## Background
A household brand that sells online wants a slim, round, camera-guided robot vacuum that also mops. Its buyers have hard floors and some rugs, and want the floor swept and wiped in one run while they are out. The robots travel by parcel. Returns in this trade come mostly from transport damage, leaks and jams of hair.

## Goals
- Pass under furniture with 85 mm clear and between chair legs 370 mm apart.
- Weigh no more than 3 kg dry.
- Hold at least 500 ml of dust and 300 ml of water together, and not drip at rest. Whatever wipes comes off for rugs.
- Give at least 1,600 Pa of suction, and sweep 30 mm beyond its own rim.
- Drive at 0.25 m/s or more, and cross a 10 mm sill.
- Run 1.6 h on a charge at the normal setting, drawing no more than 30 W, and recharge within 6 h.
- Notice an obstacle ahead at a push of 4 N or less. Stop at stairs and when lifted.
- Let the owner empty the dust, clear hair and change the wiping material without tools.
- Keep a top that wiping doesn't scratch.

## Constraints
- 50,000 a year.
- It uses an existing 19 V dock: two contacts 70 mm apart, 120 mm ahead of the robot's centre, and a 38 kHz infrared beacon. A 5.5 x 2.1 mm plug must also charge it.
- It works indoors among dust, hair and splashed water.
- It survives a 0.8 m drop in its carton.
- IEC 60335-2-2 applies to the robot, and UN 38.3 to its battery.
- The maker is a small-appliance factory with its own sheet-metal, moulding, machining and electronics lines, and regular suppliers of castings, glass, textiles, springs, rubber, motors, batteries and turned parts.

The designer's answer:

Origin: the floor under the body's centre. The robot drives toward -y, and z is up.

## What a sill and a chair leg demand
The robot weighs 2.74 kg dry and 3.09 kg with 350 ml of water, or 30 N. If the two wheels carry all of it, each bears 15 N. On a 10 mm sill, the edge lies √(32.5² - 22.5²) = 23.5 mm ahead of a 65 mm wheel's axle, so each wheel needs 15 x 0.0235 = 0.35 N m. A bump at 0.3 m/s brings 0.14 J.

## Decisions

**1. Dust above water.** Bin and tank share the rear bay. The tank is flat, from z 2 to 26.8, and hangs under the bin on two pairs of magnets. Its inside is about 170 cm² x 21.6 mm = 367 ml, less a little for the front ramp. Its head is 212 Pa, and the only vent is a duckbill valve that opens at 500 Pa, so at a steady temperature water leaves only as the cloth draws it through two felt wicks. A tall tank beside the bin, 60 mm deep, would have 590 Pa of head and pull that valve open.

**2. A camera under a flat top.** The lens lies at z 63 and looks forward, 45° up, through a smoked window. A level lens on the top, with its 8 mm barrel and 1.5 mm walls, would reach 87 mm, over the limit. The price is that the camera sees nothing lower than about 15° above the horizon (11 mm up over 40 mm). Seven infrared sensors behind the bumper's window look out level at z 49; lower obstacles are left to the bumper.

**3. Wheels on arms that pivot behind them.** Each arm drops its wheel 25.8 mm, so that it stays on the floor as the body bridges a sill. Its spring is stretched by 32 mm at 0.517 N/mm, or 16.5 N. At 36.5 mm above the pivot and 65 mm from the axle, this gives 9.3 N at the tyre. A pivot ahead would press the wheel down under drive. But the same housing turned round would reach y -71.6, and cover the cliff sensor that must lead the wheel at y -52.5. With the pivot behind, 3.1 N of drive takes 3.1 x 27 / 65 = 1.3 N off the spring's push at the top of the travel, and 3.1 x 52.8 / 62 = 2.6 N at full drop. That leaves 2.1 of the spring's 4.7 N there, apart from the arm's weight, and passing on 3.1 N would take a grip above 1. This stays open: a softer spring, stretched further, must keep up the push.

**4. Three spur stages, 56:1.** A 12 V motor of 2.5 mN m gives 2.5 x 56 x 0.9³ = 0.10 N m at the wheel, and 0.4 N m at its peak. Rolling on a rug with a drag of 15% of the weight takes 0.07 N m. Two stages would need about 12:90; at module 0.7 that wheel is 63 mm across and its case would scrape the floor. At the peak the last mesh carries 0.4 / 0.0147 = 27 N. Over 4.5 mm of face, with a Lewis factor of 0.30, that is 29 MPa in the nylon pinion. The wheel sits on a 6 mm acetal hexagon. There, 15 N upward at 8.6 mm and 10 N of sideways scrub at 32.5 mm make 454 N mm; over 22.5 mm³ that is 20 MPa. A sintered bush carries the axle, in an arm case of glass-filled nylon. The side brushes share the cluster gears.

**5. Sweeping.** Two side brushes at (±97, -87) carry tufts that sweep a radius of 72 mm and reach 36 mm past the buffer. Each has 0.03 N m, or 0.4 N at the tips. The roller is 38 mm across and 150 mm long, with bristles and rubber blades. It turns at 1,100 rpm through 8:1, with 0.035 N m, or 1.8 N at its rim. Its head is screwed down, and the bristles' 0.8 mm bite takes up small unevenness.

**6. Air.** Dirt passes the roller's throat and a rubber flap into the bin. Air goes on through mesh and pleated filter to a bought blower, and out at the left vents. Its 47 mm impeller at 24,000 rpm has a rim speed of 59 m/s; ½ρu² is 2,090 Pa, so the rated 1,800 Pa is credible. The bin's front and the seals' lands lean by the same 0.7°, so that the foam is squeezed evenly.

**7. A floating bumper.** One straight guide with one switch would miss slanted hits. Four bosses therefore lie in diamond pockets, which centre the bumper, let it go 3.5 mm straight back or 2.3 mm slantwise, and end its travel. Two lever switches trip after about 2.7 mm. The force there is 2 x 0.106 x 10.2 from the springs plus 0.5 from the levers, or 2.7 N. The moulded stops take the blow, with the levers 0.5 mm past their operating point.

**8. Nose and caster.** The floor is at z 11, and rises to 19 at the front. The caster's fork has 26° skids down to z 3, which lift the nose until its 25 mm roller takes over.

**9. Skin.** Most of the top is 2 mm toughened glass on foam. ABS of that thickness would save some 170 g, but wiping scratches it. The chassis holds the battery, the cover lies over the electronics, and a panel in its side holds the power switch and charging socket. These three and the battery door are PC-ABS V0, lest a faulty cell or lead set them burning. Plain ABS for cover, door and panel would be cheaper and 36 g lighter, but it would feed a fire. Bumper and bin are ABS.

**10. Supply and wiring.** The pack is 14.4 V, 2,900 mAh, on spring pins. Normal running is budgeted at 1.6 A, at which 2,500 mAh would last only 1.56 h. The main board lies partly over the pack, with sockets round its edges. Harnesses have slack at the arms, and the cover's leads lie in loops, so that they can be plugged with the cover held 110 mm up.

## Making
- Housings, covers, gears and bin: injection moulded, which 50,000 a year justifies. Draft is 0.5 to 1° on most walls; vents, hinge holes and side windows need slides.
- Tyres: TPU moulded over the wheels.
- Roller core and rubber lip: cut from extruded profile.
- Seals, wicks, flap, mesh and cloth: die cut.
- Charging pads: stamped brass, nickel plated, with tabs folded over the floor.
- Inlay, camera window and the rims of cover and bumper: lacquered with a hard coat after moulding.
- Caster stem: cold headed. Springs: coiled.
- Bought: motors, blower, battery, camera, vision and Wi-Fi module, switches, filter, glass, bushes, pins, magnets, tufts and screws. Most screws are 2.6 mm thread-forming, in 2.1 mm pilots.

## Assembly and service
1. Fit charging pads, caster, cliff sensors and loudspeaker to the chassis.
2. Add the wheel modules, brush gearboxes and roller head, each built beforehand.
3. Add blower, ducts, switches, sensors and main board.
4. Seat the bumper's springs, lower the bumper and screw on its lower strip.
5. Slide in bin and tank; plug in and close the cover with eight screws from below; bond the glass.
6. Add battery, door, roller, guard and side brushes.

The owner presses the latch and draws out the bin. The guard snaps off to free the roller, and the cloth peels off. Side brushes and battery need a screwdriver.

## Check against the brief
- Height: met, 76.2 of 85 mm at the buttons. Width between chair legs: met, 330 of 370 mm without the soft tufts.
- Mass: met, 2.74 of 3 kg.
- Dust: met, 707 ml less 89 for the filter and 21 for the latch, about 600 ml against 500. Water: met, about 350 ml against 300.
- No drip: to be tested, also while a half-empty tank warms: each kelvin swells its air by 0.6 ml, and the cloth must hold what that presses out. Wiping gear off for rugs: met, the tank pulls off its magnets with the cloth.
- Suction: to be tested; the blower is rated at 1,800 Pa.
- Sweep past the rim: met, 36 mm against 30.
- Speed: met, 90 rpm x 65 mm x π = 0.31 m/s against 0.25.
- Sill: to be tested. The peak torque of 0.4 N m just covers the 0.35 needed, but the edge asks for a grip of tan 46° = 1.04, which relies on the tread blocks; if they slip, the tread must be softer or deeper.
- Power: to be measured. 23 W at the normal setting leaves the blower 4 W, if the other motors take their rated 15.6 W and the 5 V rail 3 W; full suction takes 42 W.
- Run time: hangs on the same draw, 2.9 / 1.6 = 1.81 h.
- Recharge: to be tested, 2.9 / 0.6 = 4.8 h plus the taper.
- Bump: to be tested; 2.7 N from straight ahead, without friction in the pockets.
- Stairs and lifting: to be tested. The front cliff sensors lead the trailing caster roller by only 23 mm, or 0.07 s at 0.31 m/s, and by 11 mm when backing has turned it forward. The controller therefore brakes the wheels at once and starts gently after backing. If the robot still doesn't stop within that lead, the controller caps the speed, at the lowest at the 0.25 m/s that the brief asks for.
- Care without tools: met for dust, roller and cloth; missed for hair under the side brushes, whose hubs are screwed on, and round the caster's axle, which is pressed in. The hubs must snap onto their shafts and the axle into open slots, with a grip that tests on a sill must prove.
- Dock and plug: met, pads at (±35, -120), two beacon receivers and a side socket.
- Scratches: met by the glass. Wiping would scratch the bare plastic of inlay, camera window and rim, so all three get a hard coat, which adds a lacquering step; how well it stands up to wiping is to be tested.
- Splashed water: not shown. It can enter round the buttons and through the side vents, so the boards need a protective lacquer, and the robot a splash test.
- Carton drop and both standards: to be tested, including the V0 parts round the battery and the electronics.

Weak spots: the lid's hasp bends 0.7 mm at each emptying, about 1.4% strain in ABS; repeated opening must prove it, or its legs must be longer. The gearboxes of wheels and roller keep hair and dust out only by narrow gaps; they need felt washers like the side brushes'. The switches' 0.5 mm of overtravel asks for a supplier who holds the operating point closely.

The model that follows doesn't yet have the snap-on hubs, the open slots for the caster's axle, the softer arm springs, the felt washers for the gearboxes of wheels and roller, or the boards' lacquer. Its release waits for them, since some alter moulds, and for a proven stop at stairs. It also waits for the other open tests, among them UN 38.3, which is tested on the pack as shipped; only the hard coat and its wiping test can follow with the first batch.

design.py (build123d, millimetres) builds the pieces and their assembly, and ends with product, the parts list, where each made piece names the folder of its shop programs. Its other words: bodies: what moves as one, the first standing still; joins: how the copies of a body hold; joints: a tree, each at 0 in the pose drawn; stops: copies that meet at the end of a range; couples: gears, screws, belts and cables; followers: pushed along until they touch; rolls: how it runs on the floor; springs: their two ends; cables: drawn only; order: each copy with the way it comes from, and how far; show: about six seconds of the product at work; along: threaded on before the wire is fixed; limbs: a latch, tab or flap that bends as part of its piece; yearly: how many are made in a year; spec: the ratings, loads, sizes and flows of such a product; drives: what moves each axis; tools: tool points with their payload. Part 1 of 4:

FILE: design.py
"""Slim round robot vacuum and mop with a camera. It drives toward -y; +x is its left side."""
import math

from build123d import *


# ---- Skin
HEIGHT = 76
PLATE_R, PLATE_T, SEAT_R = 151.2, 2, 152.3
TAPE_W, TAPE_T, TAPE_SINK = 12, 0.64, 0.5  # foam tape under the glass; it stands proud of its recess, so that the glass presses it
DECK_Z = HEIGHT - PLATE_T
SHELL = 2.4  # wall of cover and bumper
CEILING = DECK_Z - SHELL
SEAM_Z, SHOULDER_Z, RIM_CHAMFER = 27, 72.5, 3
BODY_R, BUMPER_R, BUFFER_R = 162.5, 163, 165  # at the seam
LEAN = 2 / (SHOULDER_Z - SEAM_Z)  # the side leans in by 2 up to the shoulder
SLANT = math.tan(math.radians(18))  # of the bumper's ends
BUMPER_Y, BUMPER_END, END_GAP, BUMPER_LIP_R = -1.5, -2, 6.5, 155.5
END_WALL, END_ROUND = 1.9, 1.2  # the wall that closes the gap at each end of the cover's side, and that end's edge
CHEEK_Y, CHEEK_RISE, LIP_BEVEL, LIP_NOTCH = -20, 0.9, 1.4, (1.5, 8)  # near its ends the bumper's rim is fuller, and its lip is notched so deep and long
BUMP, BUMP_LEAN = 3.5, 40  # the bumper floats: so far straight back, and up to this angle to either side
BAND_Z, BUFFER_Z, BAND_END, BAND_T = (37, 61), (29, 36), -21, 2
JOG = BAND_T + 1.8  # depth of the wall behind the infrared window
INLAY_W, INLAY_REAR, INLAY_R = 79, 8, 14
WINDOW_W, WINDOW_Y, WINDOW_R = 72.6, (-53, 4.6), 11
BUTTON_D, BUTTON_AT = 14, [(13.8, -118), (-13.8, -118)]
BUTTON_FLOAT = 0.3  # a button rests on its switch, so far under the deck
VENT_TOP, VENT_PITCH, VENT_ROWS, VENT_H = 65, 4, 7, 1.6
VENT_GROUPS, VENT_LONG, VENT_SHORT, VENT_WEB = (19.5, 53), 14, 7, 6  # groups start so far round from the x axis
PORT_ANGLE, PORT_R, PORT_W, PORT_Z, PORT_T, ROCKER_Z, SOCKET_Z = 142, 157.9, 21, (28.7, 63), 1.5, 54, 39  # switch and socket on the right side

# ---- Chassis
FLOOR_Z, FLOOR_T = 11, 3
FLOOR_TOP = FLOOR_Z + FLOOR_T
TUB_R, TUB_TOP, LEDGE_R, LEDGE_Z = 152, 52, 157.5, (21.3, 23.8)
NOSE_R, NOSE_Z = 137, 19  # from this radius the floor rises to the bumper's lower edge, so that it rides over a sill
RIM_Y = BUMPER_END + END_GAP + (SHOULDER_Z - SEAM_Z) * SLANT  # where the rear rim begins
BAY_X, BAY_Y, RAIL_X, RAIL_Z = 85.5, 44, 82.2, 26.7
WEDGE_X, WEDGE_L, WEDGE_LEAD, WEDGE_H = 84.7, 8, 8, 3  # a wedge on each rail centres the bin's front, so that it lies square on its seals
RIB_T, RIB_TOP = 1.8, 19.5
CROSS_RIBS, LONG_RIBS = [(-27, 104), (-43, 108), (-57, 96), (-75, 84), (-92, 82), (-107.5, 104.5)], [(37, -107.5), (54, -107.5), (71, -107.5), (94.5, -57)]  # each line, and where it ends
COVER_POSTS, POST_TOP = [(38.5, -107.5), (95, -56), (148, 40), (92, 118)], 58
GUIDE_R, GUIDE_ANGLES, GUIDE_TOP, STRIP_Z = 150, (12.5, 60), 34, (19, 21)
BUMP_SPRING_X, BUMP_SPRING_Y, BUMP_SPRING_Z, BUMP_SPRING_D = 88, (-128, -112), 29, 6
BUMP_PAD, BUMP_PAD_LEAD, BUMP_SWITCH_OFF, BUMP_SWITCH_Z, NICHE_D = 5, 0.6, -3.8, 27.5, 13.2
EYE_ANGLES, EYE_R, EYE_Z = (24, 48, 70), 148.9, 49  # obstacle sensors on each side, from straight ahead
FRONT_CLIFF, SIDE_CLIFF, CLIFF_Z = (140, 21), (123, -52.5), 24.2  # radius and angle of the eye that leads the caster; x and y of the one that leads a wheel
SENSOR_L, SENSOR_W, SENSOR_HOLE, SENSOR_EYE, SENSOR_APART = 25, 12, 8.8, -3, 4
NOSE_L, DOCK_EYE = 32, 10  # the board in the middle also carries the two receivers of the dock's beacon
HOOD, HOOD_T, HOOD_PEG, HOOD_PEGS = (13.6, 7.2, 6.8), 1.15, 1.4, [(0, 2.6), (0, -2.6)]
SKIRT_Z = EYE_Z + SENSOR_W / 2 + 0.3
PAD_AT, PAD_L, PAD_W, PAD_T, PAD_TAB, PAD_FOLD = (35, -120), 20, 15, 0.5, 5, 3
PAD_LEG = FLOOR_T + PAD_FOLD - 2 * PAD_T + 0.75 * math.pi * PAD_T  # a tab's height before it is folded over
SPEAKER_AT, SPEAKER_D = (-106, 92), 20
PACK, PACK_Y, PACK_LEAD, PACK_KEY = (38, 70, 38), -50, (0, -35), (7, 2, 2)  # the key's x, width and depth
DOOR_W, DOOR_L, DOOR_T, DOOR_SCREW_X = 60, 77, 2, 25
WELL_TOP = FLOOR_Z + DOOR_T + PACK[2] + 1
PCB_T, BOARD_Z, BOARD_X, BOARD_Y = 1.6, 57, 76, (-101, -50)
BOARD_POSTS, BOARD_PEG = [(71, -97.5), (15, -54)], (70, -52.8)  # a screw and a locating pin; a rest
# the main board's sockets: the middle of each mouth, and the way it faces; those at the sides and the front corners come in pairs
SOCKETS = {name: ((x, y), (0, 1 if y == BOARD_Y[1] else -1)) for name, x, y in (
    ("battery", 0, BOARD_Y[1]), ("switch", -25, BOARD_Y[1]), ("roller", -35, BOARD_Y[1]), ("port", -45, BOARD_Y[1]), ("vision", -56, BOARD_Y[1]), ("fan", 50, BOARD_Y[1]),
    ("keys", -16, BOARD_Y[0]), ("pads", 18, BOARD_Y[0]), ("nose", 31, BOARD_Y[0]), ("eyes", 46, BOARD_Y[0]), ("cliffs", 60, BOARD_Y[0]))}
SOCKETS |= {"wheel": ((BOARD_X, -66), (1, 0)), "brush": ((BOARD_X, -82), (1, 0))}
SENSOR_SOCKET, NOSE_SOCKET = 1.2, 4.2
KEYPAD_Z, KEYPAD_L, KEYPAD_W, KEYPAD_HOLE = 65, 60, 14, 26  # z of its top face
VISION_AT, VISION_SIZE, VISION_HOLES, HANG_Z = (-57, 8), (50, 36), [(21.5, 14.5), (-21.5, -14.5)], 65.3
LENS_AT, LENS_TILT, BRACKET_EAR, CAMERA_HOLE = (0, -5, 63), 45, (27, -31), 8.5
ANTENNA_AT, BULKHEAD_Y = (0, 24), (31, 32.8)

# ---- Screws for plastics
SCREW_D, PILOT, CLEAR, BOSS_D, SINK_D = 2.6, 2.1, 2.9, 6, 5.2

# ---- Gearing: (module, teeth, profile shift)
PINION, WHEEL_48, PINION_7 = (0.5, 12, 0.3), (0.5, 48, -0.3), (0.7, 12, 0.3)
WHEEL_42, IDLER, WHEEL_24 = (0.7, 42, -0.3), (0.7, 30, -0.3), (0.7, 24, 0.3)
FINE, LAST = WHEEL_48[1] / PINION[1], WHEEL_42[1] / PINION_7[1]
BACKLASH, PIN_D, PIN_BORE, PIN_SEAT = 0.1, 2, 2.2, 1.98
FINE_STEP = PINION[0] * (PINION[1] + WHEEL_48[1]) / 2
SECOND_X = PINION_7[0] * (PINION_7[1] + WHEEL_42[1]) / 2
FIRST_X = SECOND_X + FINE_STEP
MOTOR_X = FIRST_X + FINE_STEP
CASE_T, CASE_WALL, CASE_DEPTH = 2, 1.6, 13.8
LAYER_A, LAYER_B, LAYER_C = (2.6, 5.1), (5.5, 8.5), (8.9, 13.4)
CASE_ENDS = [(0, 0, 17.7), (MOTOR_X, 0, 13.8)]
SHAFT_D, HEX_AF = 8, 6
MOTOR_D, MOTOR_370, MOTOR_300, MOTOR_HOLES = 24.4, 30.8, 12.3, 8.5

# ---- Drive wheels
WHEEL_D, WHEEL_W, WHEEL_X, RIM_D, TREAD = 65, 16, 115, 55, 28
AXLE_Z, ARM_X = WHEEL_D / 2, WHEEL_X + WHEEL_W / 2 + 1
PIVOT_Y, PIVOT_Z, PIVOT_D, DROP = 65, 27, 4, 23
ARM_EARS, FLAG_Y, FLAG_TOP = [(-20.4, 0), (30, -18.2), (60.3, 11.8)], 62, 61.5
HOUSING_X, HOUSING_Y, HOUSING_Z, HOUSING_T = (103, 142.5), (-37, 71.6), (20, 55), 2
HOUSING_EARS = [(108, -41.5), (147.5, 27), (128, 76)]
ARM_SPRING_Z, ARM_SPRING_Y, ARM_SPRING_D = 63.5, -17, 6.4
HOOK_TAB, HOOK_H, HOOK_EYE, HOOK_SET = 2.8, 3.8, 1.6, 0.15  # the tabs into whose eyes the spring hooks
ARM_SPRING_X = ARM_X + CASE_DEPTH + CASE_T / 2
DROP_SWITCH_X, FLAG_TAPER = 120.4, 0.1  # draft takes so much off the flag's faces where it meets the switch's lever

# ---- Side brushes
BRUSH_AT, TUFT_R, TUFT_W, TUFT_ANGLES = (97, -87), 72, 12.5, (14, -90)
TUFT_D, TUFT_Z, TUFT_ROOT, HUB_ARM, HUB_T, HUB_TOP = 2.5, 7.8, 14, 22, 4.4, 15.5
SIDE_ANGLE, SIDE_Z, SIDE_EARS = 25, 20, [(30, 18.6), (30, -18.6), (66, 0)]  # gearbox
SIDE_TOP, COLLAR_Z = SIDE_Z + CASE_DEPTH + CASE_T, 17.5

# ---- Caster
CASTER_Y, CASTER_TRAIL, CASTER_D, CASTER_W = -114, 6, 25, 12
CUP_R, CUP_Z, SKID_Z = 20.9, FLOOR_Z + 0.6, 3  # the fork's cup, and the foot of the skids that lead the roller onto a sill
STEM_D, STEM_Z, CASTER_ROOF, SOCKET_TOP = 4, 27.4, 31, 46

# ---- Main roller
ROLLER_Y, ROLLER_D, ROLLER_L, CORE_D, CORE_BORE, CORE_FLATS = 16, 38, 150, 20, 9, 7
ROLLER_Z = ROLLER_D / 2
BAYS, BAY_TUFTS, ROW_PITCH, BRISTLE_D, BRISTLE_DEPTH, BRISTLE_BITE = (-50, 0, 50), 8, 5.5, 3, 4, 0.8  # the floor bends the tufts by their bite
BLADE_T, BLADE_ROOT, BAR_X = 1.5, (4, 6.8, 8.3), 25  # the root's width and its two radii; the guard's bars
TUNNEL_R, TUNNEL_X, TUNNEL_T, TUNNEL_Z = 21, 80.5, 2, 8
TUNNEL_TAB, TUNNEL_EAR, TUNNEL_EAR_T = (40, -13), (85.4, 37.8), 2.5  # the screws of its front tabs and of the ears at its rear corners
EAR_EDGE, EAR_BOSS_D = 2.5, 5.4  # the rear ears end at their screws' heads, on slim bosses: the wheel motors' sockets swing past them
THROAT_X, THROAT_Z, THROAT_Y = 34, (30, 39.6), 42.45
BLOCK_W, BLOCK_X, POCKET_X = 15, (75.5, 88), 94.5
GUARD_T, CLIP_X, CLIP_W = 2.4, 62, 10
HEAD_ANGLE, HEAD_DEPTH, HEAD_EARS = 25, 11.9, [(2, 15.4), (-15.2, 2)]
IDLER_X = IDLER[0] * (IDLER[1] + WHEEL_24[1]) / 2
HEAD_GEAR_X = IDLER_X + IDLER[0] * (IDLER[1] + PINION_7[1]) / 2
HEAD_MOTOR_X = HEAD_GEAR_X + FINE_STEP
HEAD_ENDS, HEAD_OWN_EAR, HEAD_LAYER = [(0, 0, 11.8), (HEAD_MOTOR_X, 0, 16.3)], (HEAD_MOTOR_X + 19, 0), (7, 11.5)

# ---- Air path, bin and tank
FAN_AT, FAN_Z, FAN_EYE, FAN_EARS, FAN_EAR_Z = (63, -14), (43, 56), 22, [(36, -42), (94, -44)], 47
NOZZLE_X, NOZZLE_Z, NOZZLE_Y = (89.8, 101.2), (46.7, 67), 14
OUTLET_X, OUTLET_Z, DUCT_T, DUCT_Y, DUCT_EAR, EXHAUST_EAR = (36, 76), (58.5, 65), 1.5, 42.1, (30, 16), (95.5, 79)
DUCT_END = (56, -13, 19)
BIN_X, BIN_R, BIN_T, BIN_DRAFT, BIN_Z, LID_Z = 85, 161.3, 1.6, 0.7, (RAIL_Z + 0.1, 68.2), (69.2, 70.8)
SEAL_T, GASKET_T, LID_RIBS = 3, 1.5, (25, 76)  # soft EPDM sponge, which takes 8 kPa to squeeze by a third
NICHE_X, NICHE_Y, SHELF_Z, LATCH_Y, LATCH_DROP = 13, 143.5, 42, 151, 2.5
LATCH_POST, HOOK_GAP = 5.5, 0.05  # the seals push the bin back until the hook bears on the cover
CATCH_Y, RAMP_X, GUIDE_Y = NICHE_Y + 5.6, (5, 6.6), NICHE_Y + 6  # the edge behind which the latch hooks; its guides in front and behind
HINGE_X, HINGE_Y, HINGE_Z, LID_SWING = 26, 40.9, 68, 270.4  # the lid folds right back onto the front of bin and tank, so that no stop levers its hinge
HASP_ANGLE, HASP_W, HASP_LEG, HASP_Z, HASP_BITE = -9, 18, 3, 58.5, 0.7  # the lid's catch, round from straight behind
FLAP_T, FLAP_Z, FLAP_FOLD = 0.5, (29, 46), 41.5
FILTER_X, FILTER_Y, FILTER_Z, FILTER_H = (-20, 80), (47.7, 88.6), 46.5, 9.5
FILTER_INSET, FILTER_SKIRT_Z = 3.2, OUTLET_Z[1] + 0.3
DISH, FILTER_TAB = (18, 22, 8), (6, 16)  # a dish in the lid lets a finger under the tab of the filter's cover
TANK_X, TANK_R, CLOTH_T, CLOTH_PILE = RAIL_X - 0.5, 160.3, 2, 0.5  # the floor presses the cloth by its pile
TANK_TOP = BIN_Z[0] - BIN_T
TANK_RAMP, STRIP_AT, STRIP_SIZE, STRIP_SINK = (12, 7), [(0, 62), (0, 132)], (120, 8, 0.5), 0.6  # its front rises over sills; hook-and-loop tape holds the cloth
MAGNET_AT, MAGNET_D, MAGNET_T, TANK_PEG_AT, TANK_PEG = (55, 97), 8, 3, (70, 97), 4
WICK_AT, WICK_D, PLUG_D, VALVE_AT, VALVE_D = (40, 76), 8, 10, (9.7, 150), 3.2

ADD, CUT, KEEP = Mode.ADD, Mode.SUBTRACT, Mode.INTERSECT
SIDES = (1, -1)  # left, right


# ---------------------------------------------------------------- sketches and features
def both(*spots):
    """The spots on the left side and their twins on the right."""
    return [(side * x, y) for side in SIDES for x, y in spots]


def rect(x0, x1, y0, y1, r=0):
    with BuildSketch() as sketch:
        with Locations(((x0 + x1) / 2, (y0 + y1) / 2)):
            RectangleRounded(abs(x1 - x0), abs(y1 - y0), r) if r else Rectangle(abs(x1 - x0), abs(y1 - y0))
    return sketch.sketch


def disc(d, *spots):
    with BuildSketch() as sketch:
        with Locations(*(spots or [(0, 0)])):
            Circle(d / 2)
    return sketch.sketch


def poly(*corners):
    with BuildSketch() as sketch:
        Polygon(*corners, align=None)
    return sketch.sketch


def hexagon(across_flats):
    with BuildSketch() as sketch:
        RegularPolygon(across_flats / 2, 6, major_radius=False)
    return sketch.sketch


def polar(r, degrees):
    return r * math.cos(math.radians(degrees)), r * math.sin(math.radians(degrees))


def link(a, b, grow=0):
    """Two circles (x, y, r) and the tangents that join them."""
    way = math.degrees(math.atan2(b[1] - a[1], b[0] - a[0]))
    spread = math.degrees(math.acos((a[2] - b[2]) / math.dist(a[:2], b[:2])))
    on = lambda c, turn: Vector(c[:2]) + Vector(polar(c[2] + grow, way + turn))
    with BuildSketch() as sketch:
        with BuildLine():
            ThreePointArc(on(a, spread), on(a, 180), on(a, -spread))
            Line(on(a, -spread), on(b, -spread))
            ThreePointArc(on(b, -spread), on(b, 0), on(b, spread))
            Line(on(b, spread), on(a, spread))
        make_face()
    return sketch.sketch


def teeth(module, count, shift, gap_first=False):
    """A spur gear's outline with 20 degree involute flanks, and a tooth or a gap on +x."""
    pitch_r, angle = module * count / 2, math.radians(20)
    base, tip, root = pitch_r * math.cos(angle), pitch_r + module * (1 + shift), pitch_r - module * (1.25 - shift)
    involute = lambda a: math.tan(a) - a
    at_base = (module * (math.pi / 2 + 2 * shift * math.tan(angle)) - BACKLASH / 2) / (2 * pitch_r) + involute(angle)
    half = lambda r: math.degrees(at_base - involute(math.acos(min(base / r, 1))))
    radii, step = (root, (max(root, base) + tip) / 2, tip), 360 / count
    edges = []
    for k in range(count):
        mid = step * (k + gap_first / 2)
        rise, fall = [polar(r, mid - half(r)) for r in radii], [polar(r, mid + half(r)) for r in radii[::-1]]
        edges += [Edge.make_three_point_arc(*rise), Edge.make_line(rise[-1], fall[0]), Edge.make_three_point_arc(*fall), Edge.make_line(fall[-1], polar(root, mid + step - half(root)))]
    return Face(Wire(edges))


def drafted(sketch, z0, z1, draft=1):
    """The sketch at z0, extruded to z1, its sides leaning in by the draft."""
    way, solids = Vector(0, 0, z1 - z0), []
    for face in sketch.faces():
        solid = Solid.extrude(Pos(0, 0, z0) * face, way)
        sides = [f for f in solid.faces() if abs(f.normal_at().Z) < 0.5]
        solids.append(solid.draft(sides, Plane((0, 0, z0), z_dir=way), draft) if draft else solid)
    return Part(Compound(solids).wrapped)


def pattern(solid, places):
    return [place * solid for place in places]


def prism(sketch, z0, z1, draft=1, mode=ADD, at=(Location(),)):
    """A drafted extrusion in the piece, once at each place."""
    add(pattern(drafted(sketch, z0, z1, draft), at), mode=mode)


def pegs(spots, d, z0, z1, draft=1):
    return pattern(drafted(disc(d), z0, z1, draft), [Pos(*spot) for spot in spots])


def posts(spots, d, z0, z1, draft=1):
    add(pegs(spots, d, z0, z1, draft))


def holes(spots, d, z0, z1, draft=0):
    add(pegs(spots, d, z0, z1, draft), mode=CUT)


def revolved(*profile):
    """The profile of (r, z) points, turned about z; its seam lies at the rear."""
    with BuildPart() as solid:
        with BuildSketch(Plane.YZ):
            Polygon(*profile, align=None)
        revolve(axis=Axis.Z)
    return solid.part


def core_pins(spots, z0, z1, d=PILOT):
    """The room of holes with a lead-in at the mouth z0: tapered for thread-forming screws, straight for pins."""
    lead, taper = z0 + math.copysign(0.4, z1 - z0), 0.01 * abs(z1 - z0) * (d == PILOT)
    return pattern(revolved((0, z0), (d / 2 + 0.3, z0), (d / 2, lead), (d / 2 - taper, z1), (0, z1)), [Pos(*spot) for spot in spots])


def pilots(spots, z0, z1, d=PILOT):
    add(core_pins(spots, z0, z1, d), mode=CUT)


def countersinks(spots, face, back):
    cone = face + math.copysign((SINK_D - CLEAR) / 2, back - face)
    cutter = revolved((0, face), (SINK_D / 2, face), (CLEAR / 2, cone), (CLEAR / 2, back), (0, back))
    add([Pos(*spot) * cutter for spot in spots], mode=CUT)


ALONG_X = Plane.YZ.location  # a sketch of (y, z), extruded along +x
ALONG_Y = Plane.XZ.location  # a sketch of (x, z), extruded along -y


def ahead_of(y):
    """All that lies ahead of a slanted end face, which passes y at the shoulder."""
    at = lambda z: (y + (SHOULDER_Z - z) * SLANT, z)
    return ALONG_X * drafted(poly((-200, 0), at(0), at(90), (-200, 90)), -200, 200, 0)


def skin(r, z, depth=0):
    """The point (r, z) of a leaning side whose radius at the seam is r, so deep under its surface."""
    return r - (z - SEAM_Z) * LEAN - depth, z


def xy(place, x=0, y=0):
    spot = (place * Pos(x, y)).position
    return spot.X, spot.Y


# ---------------------------------------------------------------- where the units lie
def arm_place(side):
    """On the wheel's axis, at the motor's face of the arm: x rearward, z outboard."""
    return Plane((side * ARM_X, 0, AXLE_Z), x_dir=(0, 1, 0), z_dir=(side, 0, 0)).location


def side_place(side):
    """On the side brush's axis, at the motor's face of its gearbox: x toward the motor, z down."""
    x, y = polar(1, SIDE_ANGLE)
    return Plane((side * BRUSH_AT[0], BRUSH_AT[1], SIDE_TOP), x_dir=(-side * x, y, 0), z_dir=(0, 0, -1)).location


def radial(angle):
    """Its -y points outward, so many degrees to the left of straight ahead."""
    return Rot(0, 0, angle)


def bump_place(side):
    """On one of the bumper's outer bosses: its y points at the switch, square to the rear flank of the boss's pocket."""
    x, y = polar(GUIDE_R, GUIDE_ANGLES[1] - 90)
    return Pos(side * x, y) * Rot(0, 0, side * (90 - BUMP_LEAN))


HEAD_PLACE = Plane((-TUNNEL_X - TUNNEL_T - 0.5, ROLLER_Y, ROLLER_Z), x_dir=(0, *polar(1, 180 - HEAD_ANGLE)), z_dir=(-1, 0, 0)).location
ROLLER_PLACE = Pos(0, ROLLER_Y, ROLLER_Z) * ALONG_X
CAMERA_PLACE = Pos(*LENS_AT) * Rot(LENS_TILT, 0, 0)  # z is the line of sight
PORT_PLACE = Rot(0, 0, PORT_ANGLE) * Pos(PORT_R, 0, 0) * ALONG_X  # x along the wall, y up, z outward
HASP_PLACE = Rot(0, 0, HASP_ANGLE)
CLIFF_EYES = [radial(side * FRONT_CLIFF[1]) * Pos(0, -FRONT_CLIFF[0]) * Rot(0, 0, 90 - side * 90) for side in SIDES] + [Pos(*spot) * Rot(0, 0, 90 + side * 90) for side, spot in zip(SIDES, both(SIDE_CLIFF))]
CLIFF_PLACES = [eye * Pos(-SENSOR_EYE, 0) for eye in CLIFF_EYES]
EYE_SLOTS = [(side * angle, SENSOR_L) for side in SIDES for angle in EYE_ANGLES] + [(0, NOSE_L)]
GUIDES = both(*[polar(GUIDE_R, a - 90) for a in GUIDE_ANGLES])  # about the bumper's own centre
SIDE_SCREWS = [xy(side_place(side), *ear) for side in SIDES for ear in SIDE_EARS]
DOOR_SCREWS = both((DOOR_SCREW_X, PACK_Y))
KEYPAD_SCREWS = both((KEYPAD_HOLE, BUTTON_AT[0][1]))
VISION_SCREWS = [(VISION_AT[0] + x, VISION_AT[1] + y) for x, y in VISION_HOLES]

# Subminiature lever microswitch 12.8 x 6.5 x 5.8
SWITCH_PITCH, SWITCH_T, SWITCH_HINGE, SWITCH_LEVER, SWITCH_LIFT, SWITCH_FREE, SWITCH_PRESS = 6.5, 5.8, (-5.4, 5.3), 10.8, 12.5, 7.8, 1.7
SWITCH_PEG = 1.95  # in its 2 mm holes; hot melt keeps it on
SWITCH_OVER, SWITCH_SWING = 0.5, 13.3  # at their stops, bumper and arms hold a lever so far past its operating point; it meets its case at this angle
SWITCH_HELD = SWITCH_FREE - SWITCH_PRESS - SWITCH_OVER
BUMP_REACH = BUMP_PAD + BUMP * math.sin(math.radians(BUMP_LEAN)) + SWITCH_HELD
BUMP_STANDS = [Pos(0, BUMPER_Y) * bump_place(side) * Pos(side * BUMP_SWITCH_OFF, BUMP_REACH) for side in SIDES]
FLAG_DOWN_Y = PIVOT_Y - (PIVOT_Y - FLAG_Y - FLAG_TAPER) * math.cos(math.radians(DROP)) - (FLAG_TOP - FLAG_TAPER - PIVOT_Z) * math.sin(math.radians(DROP))
DROP_SWITCH = (DROP_SWITCH_X, FLAG_DOWN_Y - SWITCH_HELD)


def switch_pins(x, y):
    return [(x - SWITCH_PITCH / 2, y), (x + SWITCH_PITCH / 2, y)]


# ---------------------------------------------------------------- skin
def inlay_outline(gap=0):
    return rect(-INLAY_W / 2 - gap, INLAY_W / 2 + gap, -200, INLAY_REAR + gap, INLAY_R + gap)


def window_outline(gap=0):
    return rect(-WINDOW_W / 2 - gap, WINDOW_W / 2 + gap, WINDOW_Y[0] - gap, WINDOW_Y[1] + gap, WINDOW_R + gap)


def make_top_plate():  # toughened glass, bought cut to shape
    with BuildPart() as plate:
        extrude(disc(2 * PLATE_R) - inlay_outline(SEAT_R - PLATE_R), PLATE_T)  # with the same room all round
    return plate.part


def tape_outline(gap=0):
    inside = lambda inset: disc(2 * (PLATE_R - inset)) - inlay_outline(SEAT_R - PLATE_R + inset)
    return inside(1 - gap) - inside(1 + TAPE_W + gap)


def make_plate_tape():  # double-sided foam, the glass's bed
    with BuildPart() as tape:
        extrude(tape_outline(), TAPE_T)
    return tape.part


def make_inlay():
    with BuildPart() as inlay:
        extrude((disc(2 * PLATE_R) & inlay_outline()) - window_outline(0.15), PLATE_T)
        holes(BUTTON_AT, BUTTON_D + 0.6, 0, PLATE_T)
    return inlay.part


def make_camera_window():
    with BuildPart() as window:
        extrude(window_outline(), PLATE_T)
    return window.part


def vent_slots(side):
    """Rows of a long and a short slot, which change places from row to row; all are cored straight sideways."""
    cutters = []
    for start in VENT_GROUPS:
        for row in range(VENT_ROWS):
            z, first, begin = VENT_TOP - row * VENT_PITCH, (VENT_LONG, VENT_SHORT)[row % 2], start + row * VENT_PITCH * SLANT * 0.8
            for ends in ((begin, begin + first), (begin + first + VENT_WEB, begin + VENT_LONG + VENT_SHORT + VENT_WEB)):
                (x0, y0), (x1, y1) = (polar(skin(BODY_R, z)[0], math.degrees(arc / BODY_R)) for arc in ends)
                cutters.append(ALONG_X * drafted(rect(y0, y1, z - VENT_H / 2, z + VENT_H / 2), side * (x1 - 4), side * (x0 + 1), 0))
    return cutters


def port_notch():
    return Rot(0, 0, PORT_ANGLE) * drafted(rect(PORT_R - 5, 200, -PORT_W / 2 - 0.4, PORT_W / 2 + 0.4), SEAM_Z, PORT_Z[1] + 0.1, 0.5)


def make_switch_panel():
    half, (z0, z1) = PORT_W / 2, PORT_Z
    with BuildPart() as panel:
        prism(rect(-half - 2, half + 2, z0, z1 + 1.5), 0, -PORT_T)
        prism(rect(-half, half, z0, z1) - rect(1.3 - half, half - 1.3, z0 + 1.3, z1 - 1.3, 2), 0, 2.5)
        prism(rect(-6.75, 6.75, ROCKER_Z - 4.25, ROCKER_Z + 4.25), 0, -PORT_T, 0, CUT)  # the rocker switch's cut-out, 13.5 x 8.5
        holes([(0, SOCKET_Z)], 8.2, 0, -PORT_T)  # for the socket's M8 bush
    return panel.part


def bin_opening():
    return drafted(rect(-BAY_X, BAY_X, 100, 200), SEAM_Z, LID_Z[1] + 0.3, 0.5)


def cover_side():
    """The cover's rear half: chamfered rim and leaning side, with a rounded edge at each slanted end."""
    seat, end, rim_r = SEAT_R, BUMPER_END + END_GAP, skin(BODY_R, SHOULDER_Z)[0] - RIM_CHAMFER
    with BuildPart() as side:
        add(revolved((seat + 0.5, HEIGHT - 1), (seat + 2.7, HEIGHT), (rim_r, HEIGHT), skin(BODY_R, SHOULDER_Z), skin(BODY_R, SEAM_Z), (seat + 0.5, SEAM_Z)))
        add(ahead_of(end), mode=CUT)
        ends = [face for face in side.faces().filter_by(GeomType.PLANE) if face.normal_at().Y < -0.9]
        fillet([edge for face in ends for edge in face.edges() if abs(edge.center().X) > rim_r], END_ROUND)
        add(revolved((0, SEAM_Z), skin(BODY_R, SEAM_Z, SHELL), skin(BODY_R, CEILING, SHELL), (0, CEILING)), mode=CUT)
        groove = revolved(skin(BODY_R, CEILING, SHELL), (seat + 4, DECK_Z - 0.6), (seat + 2.7, DECK_Z - 0.6), (seat + 1.5, CEILING))  # thins the rim
        add(groove & drafted(rect(-200, 200, end + END_WALL, 200), CEILING, DECK_Z), mode=CUT)
    return side.part


def make_top_cover():
    seat = SEAT_R
    with BuildPart() as cover:
        # the deck, with a thin ring round the plate
        add(revolved((0, DECK_Z), (seat, DECK_Z), (seat + 0.05, HEIGHT - 1), (seat + 0.9, HEIGHT - 1), (seat + 0.96, CEILING), (0, CEILING)))
        add(cover_side())
        # front half: a skirt, whose ribs hold the sensor boards down
        for foot, span in ((1.2, (-200, 3)), (0.8, (2, 14))):
            add(revolved((seat + 0.96, CEILING), (seat + foot, SKIRT_Z), (seat - 0.7, SKIRT_Z), (seat - 1, CEILING)) & drafted(rect(-200, 200, *span), CEILING, SKIRT_Z) & ahead_of(BUMPER_END + END_GAP + END_WALL))
        prism(rect(-0.7, 0.7, -seat, 0.6 - EYE_R), CEILING, SKIRT_Z, 0.5, at=[radial(angle) for angle, _ in EYE_SLOTS])
        # bin opening, bulkhead and stiffening ribs
        add(bin_opening(), mode=CUT)
        prism(rect(-BAY_X + 1, OUTLET_X[0] - 5, *BULKHEAD_Y), CEILING, THROAT_Z[1] + 5, 0.5)
        prism(rect(-0.7, 0.7, -seat + 0.5, -75), CEILING, CEILING - 2, 1, at=[radial(side * a) for side in SIDES for a in (20, 35, 50, 65)])
        prism(rect(-NICHE_X + 4, NICHE_X - 4, NICHE_Y + 1.5, CATCH_Y), CEILING, DECK_Z, 1, CUT)  # the latch's hook catches here
        # ribs that hold the bin's lid on its gasket and the inlet duct on its seal
        for x, y in both(*[(x, math.sqrt((SEAT_R - 3) ** 2 - x ** 2)) for x in LID_RIBS]):
            low = LID_Z[1] + 0.05
            prism(poly((BAY_Y + 6, CEILING + 0.1), (BAY_Y + 8, low), (y - 5, low), (y, CEILING + 0.1)), x - 0.7, x + 0.7, 0, at=[ALONG_X])
        prism(rect(-6, 6, -0.7, 0.7), CEILING, OUTLET_Z[1] + DUCT_T + 0.05, at=[Pos(*FAN_AT)])
        # camera opening and button holes
        prism(rect(-20, 20, -45, 1.5, 5), CEILING, DECK_Z, 1, CUT)
        holes(BUTTON_AT, BUTTON_D + 0.5, CEILING, DECK_Z)
        # screw bosses
        for spots, z in ((both(*COVER_POSTS), POST_TOP), (KEYPAD_SCREWS, KEYPAD_Z), (VISION_SCREWS + both(BRACKET_EAR), HANG_Z)):
            posts(spots, BOSS_D, DECK_Z - 0.3, z, 0.7)
            pilots(spots, z, min(z + 12, CEILING + 0.8))
        prism(tape_outline(0.3), DECK_Z, DECK_Z - TAPE_SINK, 0, CUT)  # the tape's recess
        # notch and grooves, into which the switch panel slides
        port, wide = [Rot(0, 0, PORT_ANGLE)], PORT_W / 2 + 2
        for side in SIDES:
            prism(rect(PORT_R - PORT_T - 1.9, PORT_R + 1.9, side * (wide - 2.5), side * (wide + 2.1)), CEILING + 1.9, PORT_Z[0] + 1, 0.5, at=port)
        prism(rect(PORT_R - PORT_T - 0.35, PORT_R + 0.35, -wide - 0.35, wide + 0.35), PORT_Z[0], PORT_Z[1] + 1.6, 0.5, CUT, port)
        add(port_notch(), mode=CUT)
        add(vent_slots(1) + vent_slots(-1), mode=CUT)
    return cover.part


def make_button():
    r, top, flange = BUTTON_D / 2, HEIGHT - CEILING + 0.2, BUTTON_FLOAT + 1.2
    with BuildPart() as button:
        with BuildSketch(Plane.XZ):
            with BuildLine():
                Polyline((r - 1, top), (r - 0.5, top), (r - 0.08, top - 0.4), (r, -BUTTON_FLOAT), (r + 1.3, -BUTTON_FLOAT), (r + 1.3, -flange), (r - 1.3, -flange), (r - 1.4, top - 1.9),
                         (1.4, top - 2.1), (1.3, KEYPAD_Z + 5 - CEILING), (0, KEYPAD_Z + 5 - CEILING), (0, top - 0.5))
                TangentArc((0, top - 0.5), (r - 1, top), tangent=(1, 0))  # dished for the finger
            make_face()
        revolve(axis=Axis.Z)
    return button.part


def band(z0, z1, outside, inside, end):
    """A strip of the bumper's side between two heights and two depths, as far round as end."""
    return revolved(skin(BUMPER_R, z0, inside), skin(BUMPER_R, z0, outside), skin(BUMPER_R, z1, outside), skin(BUMPER_R, z1, inside)) & ahead_of(end - BUMPER_Y)


def eye_openings():
    """Openings behind the infrared window, each cored straight ahead or straight sideways. They leave the hoods room as the bumper floats."""
    cutters, r = [], BUMPER_R - 4
    for board, length in EYE_SLOTS:
        angle, half = (board + math.degrees(SENSOR_EYE / r) * math.copysign(1, board), HOOD[0] / 2 + 4.3) if board else (0, length / 2 + 2)
        turn = 0 if abs(angle) < 45 else math.copysign(90, angle)
        (x0, y0), (x1, y1) = (polar(r, angle - turn - 90 + way * math.degrees(half / r)) for way in (-1, 1))
        cutters.append(radial(turn) * ALONG_Y * drafted(rect(x0, x1, EYE_Z - 6, EYE_Z + 6), -max(y0, y1) - 4, -min(y0, y1) + 6, 0))
    return cutters


def lip_notch():
    half = BUMPER_LIP_R + LIP_NOTCH[0]
    return drafted(rect(-half, half, -LIP_NOTCH[1] - 1, 10), CEILING, HEIGHT, -0.5)


def make_bumper():
    lip_z = HEIGHT - 2.2
    spring_y = BUMP_SPRING_Y[0] - BUMPER_Y
    rim_r, cheek_z = skin(BUMPER_R, SHOULDER_Z)[0] - RIM_CHAMFER, SHOULDER_Z + CHEEK_RISE
    with BuildPart() as fittings:
        posts(GUIDES, BOSS_D + 0.2, GUIDE_TOP, STRIP_Z[1], 0.5)
        prism(rect(-1, 1, -BUMPER_R, -GUIDE_R), GUIDE_TOP, LEDGE_Z[1] + 0.3, at=[radial(side * a) for side in SIDES for a in GUIDE_ANGLES])
        for side in SIDES:
            x = side * BUMP_SPRING_X
            prism(rect(x - 5, x + 5, -BUMPER_R, spring_y + 3), GUIDE_TOP, LEDGE_Z[1] + 0.3)
            prism(rect(x - 3.4, x + 3.4, spring_y - 0.08, spring_y + 5), LEDGE_Z[1], BUMP_SPRING_Z + 3.3, 1, CUT)
            prism(rect(x - 3.4, x + 3.4, -BUMPER_R, spring_y - 1.8), LEDGE_Z[1], BUMP_SPRING_Z + 3.3, 1, CUT)
        pad = poly((-2, 1.5), (2, 1.5), (3, BUMP_PAD - 0.8), (3, BUMP_PAD), (-3, BUMP_PAD), (-3, BUMP_PAD - 0.8))  # presses a switch's lever
        pad_z = BUMP_SWITCH_Z + 0.5
        prism(pad, GUIDE_TOP, pad_z, 0.5, at=[bump_place(side) for side in SIDES])
        lead_in = poly((BUMP_PAD - BUMP_PAD_LEAD, pad_z), (BUMP_PAD, pad_z), (BUMP_PAD, pad_z + BUMP_PAD_LEAD))  # pushes the lever aside as the bumper is lowered
        prism(lead_in, -3, 3, 0, CUT, [bump_place(side) * ALONG_X for side in SIDES])
        inside = BUMPER_R - SHELL - 0.4
        add(revolved((0, STRIP_Z[1]), (inside - 0.2, STRIP_Z[1]), (inside, SEAM_Z), (inside + 1, SEAM_Z), (inside + 1, GUIDE_TOP), (0, GUIDE_TOP)), mode=KEEP)
        pilots(GUIDES, STRIP_Z[1], GUIDE_TOP - 2)
    with BuildPart() as bumper:
        add(revolved(skin(BUMPER_R, SEAM_Z), skin(BUMPER_R, cheek_z), (rim_r + CHEEK_RISE, HEIGHT), (BUMPER_LIP_R + LIP_BEVEL, HEIGHT), (BUMPER_LIP_R, HEIGHT - LIP_BEVEL),
                     (BUMPER_LIP_R, lip_z), (BUMPER_LIP_R + 1.5, lip_z - 0.1), skin(BUMPER_R, CEILING, SHELL), skin(BUMPER_R, SEAM_Z, SHELL)))
        add(ahead_of(BUMPER_END - BUMPER_Y), mode=KEEP)
        # the rim's full chamfer, which runs out in a ramp near each end, and the notches in its lip
        chamfer_room = revolved((rim_r, HEIGHT), skin(BUMPER_R, SHOULDER_Z), (BUFFER_R, SHOULDER_Z), (BUFFER_R, HEIGHT))
        add(chamfer_room & drafted(rect(-200, 200, -200, CHEEK_Y), SHOULDER_Z, HEIGHT, -35), mode=CUT)
        add(lip_notch(), mode=CUT)
        # the ends run out straight inside, so that the core leaves rearward
        inner = [skin(BUMPER_R, GUIDE_TOP, SHELL - 0.2), skin(BUMPER_R, CEILING, SHELL - 0.2)]
        prism(poly(*inner, *[(-r, z) for r, z in inner[::-1]]), 1, -20, -0.6, CUT, [ALONG_Y])
        # the wall steps in behind the infrared window
        add(revolved(skin(BUMPER_R, BAND_Z[0] - 2.8, 2), skin(BUMPER_R, BAND_Z[1] + 2.8, 2), skin(BUMPER_R, BAND_Z[1] + 1, JOG), skin(BUMPER_R, BAND_Z[0] - 1, JOG)) & ahead_of(BAND_END - BUMPER_Y + 2))
        add(band(*BAND_Z, -1, BAND_T, BAND_END), mode=CUT)
        add(band(*BUFFER_Z, -1, 0.5, BAND_END), mode=CUT)
        add(eye_openings(), mode=CUT)
        add(fittings.part)
    return bumper.part


def make_infrared_window():
    with BuildPart() as window:
        add(band(BAND_Z[0] + 0.1, BAND_Z[1] - 0.1, 0, BAND_T, BAND_END - 0.2))
    return window.part


def make_buffer():
    z0, z1 = BUFFER_Z[0] + 0.05, BUFFER_Z[1] - 0.05
    with BuildPart() as buffer:
        with BuildSketch(Plane.YZ) as section:
            Polygon(skin(BUMPER_R, z0, 0.5), (BUFFER_R, z0), (BUFFER_R - 0.3, z1), skin(BUMPER_R, z1, 0.5), align=None)
            fillet(section.vertices().sort_by(Axis.X)[-2:], 1.2)
        revolve(axis=Axis.Z)
        add(ahead_of(BAND_END - BUMPER_Y - 0.2), mode=KEEP)
    return buffer.part


def make_lower_strip():
    inner, (z0, z1) = TUB_R + BUMP - 1, STRIP_Z
    with BuildPart() as strip:
        add(revolved((BUMPER_R, SEAM_Z), (BUMPER_R - 0.1, z1 + 1.5), (BUMPER_R - 0.9, z0 + 1.3), (BUMPER_R - 2.6, z0), (inner, z0), (inner, z1),
                     (BUMPER_R - SHELL - 0.5, z1), (BUMPER_R - SHELL + 0.2, z1 + 1), (BUMPER_R - SHELL + 0.3, SEAM_Z)))
        add(ahead_of(BUMPER_END - BUMPER_Y), mode=KEEP)
        prism(link((0, -GUIDE_R, 3.8), (0, -inner, 4.2)), z0, z1, 0, at=[radial(side * a) for side in SIDES for a in GUIDE_ANGLES])  # ears
        holes(GUIDES, CLEAR, z0, z1)
    return strip.part


# ---------------------------------------------------------------- chassis
def housing_outline(side, inset=0):
    return rect(side * (HOUSING_X[0] + inset), side * (HOUSING_X[1] - inset), HOUSING_Y[0] + inset, HOUSING_Y[1] - inset, 3.5 - inset)


def rim_shape():
    return revolved((0, FLOOR_Z), (TUB_R + 1, FLOOR_Z), (BODY_R - 2.3, FLOOR_Z + 7), (BODY_R - 0.6, SEAM_Z - 4), (BODY_R, SEAM_Z), (BODY_R, HEIGHT), (0, HEIGHT))


def end_walls():
    """They rise from the rim, flush with the cover's slanted ends; the cover's own mould couldn't leave them."""
    end, top = BUMPER_END + END_GAP, CEILING - 0.2
    with BuildPart() as walls:
        add(revolved((TUB_R - 1, SEAM_Z), skin(BODY_R, SEAM_Z, SHELL + 0.2), skin(BODY_R, top, SHELL + 0.2), (SEAT_R + 1.7, top), (SEAT_R + 1.5, TUB_TOP), (TUB_R - 1, TUB_TOP)))
        add(ahead_of(end), mode=CUT)
        # under each, the tub's side is drafted downward
        add(revolved((TUB_R - 1, LEDGE_Z[0]), (TUB_R, LEDGE_Z[0]), (TUB_R + 0.3, TUB_TOP), (TUB_R - 1, TUB_TOP)) & drafted(rect(-200, 200, end, RIM_Y + 1), LEDGE_Z[0], TUB_TOP, 0))
        add(ahead_of(end + END_WALL), mode=KEEP)
    return walls.part


def chassis_shell():
    """The floor with the front tub and its ledge, the rear rim, the bin's bay and the large openings."""
    inner, (ledge, ledge_top), front = TUB_R - FLOOR_T, LEDGE_Z, ROLLER_Y - TUNNEL_R - TUNNEL_T - 1.1
    rim = rim_shape()
    rim_room = revolved((0, FLOOR_TOP), (TUB_R, FLOOR_TOP), (BODY_R - 4.2, FLOOR_Z + 8.3), (BODY_R - 3.7, SEAM_Z - 4), (BODY_R - 3.6, SEAM_Z + 2), (0, SEAM_Z + 2))
    tub = revolved((0, FLOOR_Z), (TUB_R - 0.2, FLOOR_Z), (TUB_R, ledge), (TUB_R, ledge_top), (TUB_R - 0.3, TUB_TOP), (0, TUB_TOP))
    with BuildPart() as shell:
        add(tub & drafted(rect(-200, 200, -200, RIM_Y + 2.2), FLOOR_Z, TUB_TOP))
        add(rim & drafted(rect(-200, 200, RIM_Y, 200), SEAM_Z, FLOOR_Z))
        prism(disc(2 * (BODY_R - SHELL - 0.2)) & rect(-200, 200, RIM_Y + 3, 200), SEAM_Z, SEAM_Z + 1.5, 2)  # locates the cover
        add(revolved((0, FLOOR_TOP), (NOSE_R - 0.7, FLOOR_TOP), (inner, NOSE_Z + 1), (inner + 0.5, TUB_TOP), (0, TUB_TOP)), mode=CUT)
        add(rim_room & drafted(rect(-200, 200, RIM_Y + 2.2, 200), FLOOR_TOP, TUB_TOP, -1), mode=CUT)
        prism((disc(2 * LEDGE_R) - disc(2 * TUB_R - 2)) & rect(-200, 200, -200, BUMPER_END + END_GAP - 1), ledge, ledge_top, 0)
        add(end_walls())
        # wheel openings with their upstands, low where the motors swing
        add([drafted(housing_outline(side), FLOOR_Z + 1, HOUSING_Z[0]) & rim for side in SIDES])
        add([drafted(housing_outline(side, HOUSING_T), FLOOR_Z, HOUSING_Z[0], -1) for side in SIDES], mode=CUT)
        add([drafted(rect(side * (BAY_X + 3.4), side * (HOUSING_X[0] + 4), MOTOR_X - 14, MOTOR_X + 13), FLOOR_TOP - 0.7, HOUSING_Z[0], -1) for side in SIDES], mode=CUT)
        # bin bay with its walls and rails, and the opening for the roller head
        walls = rect(BAY_X, BAY_X + 2.4, BAY_Y - 3, 170) + rect(-BAY_X, -BAY_X - 2.4, BAY_Y - 3, 170)
        add(drafted(walls, RAIL_Z, LID_Z[1], 0.5) & revolved((0, RAIL_Z), (BODY_R - SHELL - 0.4, RAIL_Z), skin(BODY_R, LID_Z[1], SHELL + 0.4), (0, LID_Z[1])))
        add(drafted(walls, RAIL_Z, FLOOR_Z + 1, -0.5) & rim)
        prism(rect(-BAY_X, BAY_X, BAY_Y - 3, 170), RAIL_Z, FLOOR_Z, -0.6, CUT)
        prism(rect(-BAY_X, BAY_X, BAY_Y - 3, 170), RAIL_Z, SEAM_Z + 2, -0.5, CUT)
        for side in SIDES:  # the bin's floor rides on these; the tank hangs between them
            prism(poly(*[(side * x, y) for x, y in ((RAIL_X, BAY_Y), (BAY_X + 1, BAY_Y), (BAY_X + 1, 133), (RAIL_X, 127))][::side]), RAIL_Z, RAIL_Z - 2.2, 0)
            wedge = ((WEDGE_X, BAY_Y), (BAY_X + 1, BAY_Y), (BAY_X + 1, BAY_Y + WEDGE_L + WEDGE_LEAD), (WEDGE_X, BAY_Y + WEDGE_L))
            prism(poly(*[(side * x, y) for x, y in wedge][::side]), RAIL_Z, RAIL_Z + WEDGE_H, 0.5)
        opening = rect(-TUNNEL_X - 2.5, TUNNEL_X + 2.5, front, BAY_Y) + rect(0, POCKET_X + 2.5, ROLLER_Y - 10.5, ROLLER_Y + 10.5) + rect(-100, 0, front - 2, 34.5) - rect(-TUNNEL_X - 2.5, 0, front - 3, front)
        prism(opening + [rect(x - CLIP_W / 2 - 1, x + CLIP_W / 2 + 1, front - 2.6, 0) for x in (CLIP_X, -CLIP_X)], FLOOR_Z, FLOOR_TOP, 0, CUT)
    return shell.part


def guide_pocket():
    """The way of one of the bumper's bosses: a V that centres it, and a V behind that ends its travel."""
    aside = BUMP / 2 * math.tan(math.radians(BUMP_LEAN))
    with BuildSketch() as pocket:
        Polygon((0, 0), (aside, BUMP / 2), (0, BUMP), (-aside, BUMP / 2), align=None)
        offset(amount=BOSS_D / 2 + 0.05)
    return pocket.sketch


def niches(angle, wall=0):
    """The room round a pair of the bumper's bosses, which is open outward."""
    r = NICHE_D / 2 + wall
    return [Pos(0, BUMPER_Y + BUMP / 2) * radial(side * angle) * link((0, -GUIDE_R, r), (0, -GUIDE_R - 4, r)) for side in SIDES]


def under_nose():
    """The room under the ramp that runs round the front half."""
    rise = (NOSE_Z - FLOOR_Z) / (TUB_R - NOSE_R)
    wedge = revolved((NOSE_R - 2, FLOOR_Z - 2 * rise), (TUB_R + 1, NOSE_Z + rise), (TUB_R + 1, FLOOR_Z - 2 * rise))
    return wedge & drafted(rect(-200, 200, -200, RIM_Y), SEAM_Z, 0)


def battery_well(grow):
    return rect(-PACK[0] / 2 - grow, PACK[0] / 2 + grow, PACK_Y - PACK[1] / 2 - grow, PACK_Y + PACK[1] / 2 + grow, grow + 0.5)

def pack_key(grow=0):
    """The plan of the rib that stands off centre at the rear of the battery's well."""
    (x, width, depth), end = PACK_KEY, PACK_Y + PACK[1] / 2
    return rect(x - width / 2 - grow, x + width / 2 + grow, end - depth - grow, end + 2)


def make_chassis():
    (ledge, ledge_top), caster, cover_posts = LEDGE_Z, [(0, CASTER_Y)], both(*COVER_POSTS)
    in_wall, eye_foot, well_d = drafted(disc(2 * TUB_R - 1), FLOOR_TOP, TUB_TOP, 0.5), EYE_Z - SENSOR_W / 2, 2 * CUP_R + 2.2
    over_ledge = in_wall + drafted(disc(2 * LEDGE_R - 2), ledge_top - 1, TUB_TOP, 0)
    cradles = [Pos(*spot) for spot in both((BUMP_SPRING_X, BUMP_SPRING_Y[1]))]
    tall = ((both(BOARD_POSTS[0]), BOARD_Z), (FAN_EARS, FAN_EAR_Z), ([EXHAUST_EAR], NOZZLE_Z[0] - 1.3))
    short = ((both(*HOUSING_EARS), BOSS_D, HOUSING_Z[0]), (SIDE_SCREWS + both(TUNNEL_TAB), BOSS_D, SIDE_Z), (both(TUNNEL_EAR), EAR_BOSS_D, ROLLER_Z),
             ([xy(place, SENSOR_HOLE) for place in CLIFF_PLACES], BOSS_D, CLIFF_Z - 1))
    ribs = [rect(side * 10, side * end, y - RIB_T / 2, y + RIB_T / 2) for side in SIDES for y, end in CROSS_RIBS]
    ribs += [rect(side * x - RIB_T / 2, side * x + RIB_T / 2, CROSS_RIBS[0][0], end) for side in SIDES for x, end in LONG_RIBS]
    with BuildPart() as chassis:
        add(chassis_shell())
        # wells of the caster and the battery, and the land of the battery's door
        add(pegs(caster, well_d + 5, FLOOR_TOP, CASTER_ROOF + FLOOR_T) + pegs(caster, 9, CASTER_ROOF + FLOOR_T, SOCKET_TOP))
        add([drafted(door_outline(2.2), FLOOR_TOP, FLOOR_TOP + 1.5), drafted(battery_well(3), FLOOR_TOP, WELL_TOP + 2, 0.7)])
        # niches and pockets for the bumper's bosses, the outer pair open toward the switches; cradles for its springs
        add([drafted(niche, FLOOR_TOP, top, 0.5) & in_wall for angle, top in zip(GUIDE_ANGLES, (TUB_TOP, ledge_top)) for niche in niches(angle, 2.2)]
            + [block & in_wall for block in pattern(drafted(rect(-5.2, 5.2, -7, 2), FLOOR_TOP, TUB_TOP, 0.5), cradles)])
        add([drafted(niche, z0, z1, -0.5) for angle in GUIDE_ANGLES for niche in niches(angle) for z0, z1 in ((ledge, FLOOR_Z), (ledge_top, TUB_TOP))], mode=CUT)
        prism(guide_pocket(), ledge, ledge_top, -1, CUT, [Pos(x, y + BUMPER_Y) for x, y in GUIDES])
        prism(rect(-9, 9, -25, -6), ledge_top, TUB_TOP, -0.5, CUT, cradles)
        prism(rect(-3.2, 3.2, -8, 0), BUMP_SPRING_Z - BUMP_SPRING_D / 2 - 0.1, TUB_TOP, -0.7, CUT, cradles)
        prism(rect(-3, 3, -3.4, -0.1), BUMP_SPRING_Z - 3, NOSE_Z - 0.5, 0.7, CUT, cradles)
        # slotted posts for the obstacle sensors, and a window between each two
        add([(radial(angle) * drafted(rect(side * (length / 2 - 1.9), side * (length / 2 + 1.7), -EYE_R - PCB_T - 1.7, 1.7 - EYE_R), FLOOR_TOP, TUB_TOP, 0.5)) & over_ledge
             for angle, length in EYE_SLOTS for side in SIDES])
        add([radial(angle) * drafted(rect(-length / 2 - 0.1, length / 2 + 0.1, -EYE_R - PCB_T - 0.05, 0.05 - EYE_R) + rect(1.4 - length / 2, length / 2 - 1.4, -LEDGE_R, 4 - EYE_R), eye_foot, TUB_TOP, -0.5)
             for angle, length in EYE_SLOTS], mode=CUT)
        # ribs on the floor, collars, posts and bosses, the switches' stands and the loudspeaker's seat
        add([drafted(rib, FLOOR_TOP, RIB_TOP) for rib in ribs])
        add(pegs(both(BRUSH_AT), 25, FLOOR_TOP, COLLAR_Z) + pattern(drafted(cliff_outline(1.8), FLOOR_TOP, CLIFF_Z - 1, 0.5), CLIFF_PLACES))
        stand = drafted(rect(-6, 6, -1.7, 1.7) + rect(-1, 1, -5, 0), FLOOR_TOP, BUMP_SWITCH_Z, 0.7) + pegs(switch_pins(0, 0), SWITCH_PEG, BUMP_SWITCH_Z, BUMP_SWITCH_Z + 4, 0)
        seat = revolved((8, FLOOR_TOP), (8.1, FLOOR_TOP + 1), (SPEAKER_D / 2 + 0.1, FLOOR_TOP + 1), (SPEAKER_D / 2 + 0.2, FLOOR_TOP + 3), (SPEAKER_D / 2 + 1.5, FLOOR_TOP + 3), (SPEAKER_D / 2 + 1.7, FLOOR_TOP))
        pin_r = CLEAR / 2 - 0.1
        board_pin = revolved((0, WELL_TOP + 2), (2.2, WELL_TOP + 2), (2.1, BOARD_Z), (pin_r, BOARD_Z), (pin_r - 0.03, BOARD_Z + 2.2), (pin_r - 0.5, BOARD_Z + 3), (0, BOARD_Z + 3))
        add([post & rim_shape() for post in pegs(cover_posts, 10.4, FLOOR_TOP, POST_TOP, 0.8)] + pegs(both(BOARD_PEG), 4, FLOOR_TOP, BOARD_Z, 0.7)
            + [Pos(*spot) * board_pin for spot in both(BOARD_POSTS[1])]
            + pegs(DOOR_SCREWS, BOSS_D + 1, FLOOR_TOP, FLOOR_Z + 11) + pattern(stand, BUMP_STANDS) + [Pos(*SPEAKER_AT) * seat]
            + [post for spots, top in tall for post in pegs(spots, 7.6, FLOOR_TOP, top)] + [boss for spots, d, top in short for boss in pegs(spots, d, FLOOR_TOP, top)])
        # the nose's ramp; wells and posts are cored from below, and a rib in the battery's well lets the pack in one way only
        add(under_nose(), mode=CUT)
        well = drafted(battery_well(0.8), FLOOR_Z, WELL_TOP, 0.7) - drafted(pack_key(), WELL_TOP, FLOOR_Z, 0.5) + drafted(door_outline(0.2), FLOOR_Z, FLOOR_Z + DOOR_T)
        add(pegs(caster, well_d, FLOOR_Z, CASTER_ROOF) + [well]
            + pegs(cover_posts, 7, FLOOR_Z, POST_TOP - 2, 0.8) + [core for spots, top in tall for core in pegs(spots, 4.4, FLOOR_Z, top - 9, 0.8)], mode=CUT)
        # holes for the screws, the caster's stem and the battery's connector
        add([pin for spots, top in tall for pin in core_pins(spots, top, top - 7.4)] + [pin for spots, _, top in short for pin in core_pins(spots, top, max(top - 7.2, FLOOR_TOP - 1.2))]
            + core_pins(DOOR_SCREWS, FLOOR_Z + DOOR_T, FLOOR_Z + 9.3) + pegs(cover_posts, CLEAR, POST_TOP - 2, POST_TOP, 0)
            + core_pins(caster, CASTER_ROOF, SOCKET_TOP, STEM_D + 0.2) + [Pos(*PACK_LEAD) * drafted(rect(-6, 6, -4, 4, 2), WELL_TOP, WELL_TOP + 2)], mode=CUT)
        # openings in the floor: side brushes, cliff sensors, the pads' tabs, the loudspeaker's grille
        tabs = [Pos(x + side * (PAD_L / 2 - 0.7), y) for x, y in both(PAD_AT) for side in SIDES]
        grille = [SPEAKER_AT] + [xy(Pos(*SPEAKER_AT), *polar(5.3, a)) for a in range(0, 360, 60)]
        add(pegs(both(BRUSH_AT), 21, FLOOR_Z, COLLAR_Z, -0.6) + pattern(drafted(cliff_outline(0.05), FLOOR_Z, CLIFF_Z - 1, -0.6), CLIFF_PLACES)
            + pattern(drafted(rect(-0.8, 0.8, -PAD_TAB / 2 - 0.15, PAD_TAB / 2 + 0.15), FLOOR_Z, FLOOR_TOP, 0), tabs) + pegs(grille, 3, FLOOR_Z, FLOOR_TOP, 0), mode=CUT)
    return chassis.part


def door_outline(grow=0):
    return rect(-DOOR_W / 2 - grow, DOOR_W / 2 + grow, PACK_Y - DOOR_L / 2 - grow, PACK_Y + DOOR_L / 2 + grow, 4 + grow)


def make_battery_door():
    with BuildPart() as door:
        prism(door_outline(), 0, DOOR_T)
        countersinks(DOOR_SCREWS, 0, DOOR_T)
        prism(rect(-6, 6, PACK_Y + DOOR_L / 2 - 5, PACK_Y + DOOR_L / 2 - 3, 0.8), 0, 0.7, 2, CUT)  # nail nick
    return door.part


def cliff_outline(grow=0):
    x, y = HOOD[0] / 2 + 1.25 + grow, HOOD[1] / 2 + 1.25 + grow
    return rect(SENSOR_EYE - x, SENSOR_EYE + x, -y, y, 1.6 + grow)


def make_cliff_lens():
    window = CLIFF_Z - HOOD[2]  # the hood stands on it, so that it mirrors nothing into the receiver
    with BuildPart() as lens:
        prism(cliff_outline(), CLIFF_Z - 1, window - 1.1, 0.5)
        prism(rect(-SENSOR_L / 2, SENSOR_L / 2, -SENSOR_W / 2, SENSOR_W / 2, 2), CLIFF_Z - 1, CLIFF_Z, 0)
        prism(cliff_outline(-1.1), CLIFF_Z, window, 0.5, CUT)
        holes([(SENSOR_HOLE, 0)], CLEAR, CLIFF_Z - 1, CLIFF_Z)
    return lens.part


def make_sensor_hood():
    """A black cell round the emitter and another round the receiver, with a blind cell between them."""
    x, y, height = HOOD[0] / 2, HOOD[1] / 2, HOOD[2]
    near = 2 * SENSOR_APART - (x - HOOD_T)
    with BuildPart() as hood:
        prism(rect(-x, x, -y, y, 0.6), 0, height, 0.5)
        for side in SIDES:
            prism(rect(side * near, side * (x - HOOD_T), HOOD_T - y, y - HOOD_T), 0, height, -0.5, CUT)
        prism(rect(HOOD_T - near, near - HOOD_T, HOOD_T - y, y - HOOD_T), 1.2, height, -0.5, CUT)
        posts(HOOD_PEGS, HOOD_PEG, 0, 0.3 - PCB_T)
    return hood.part
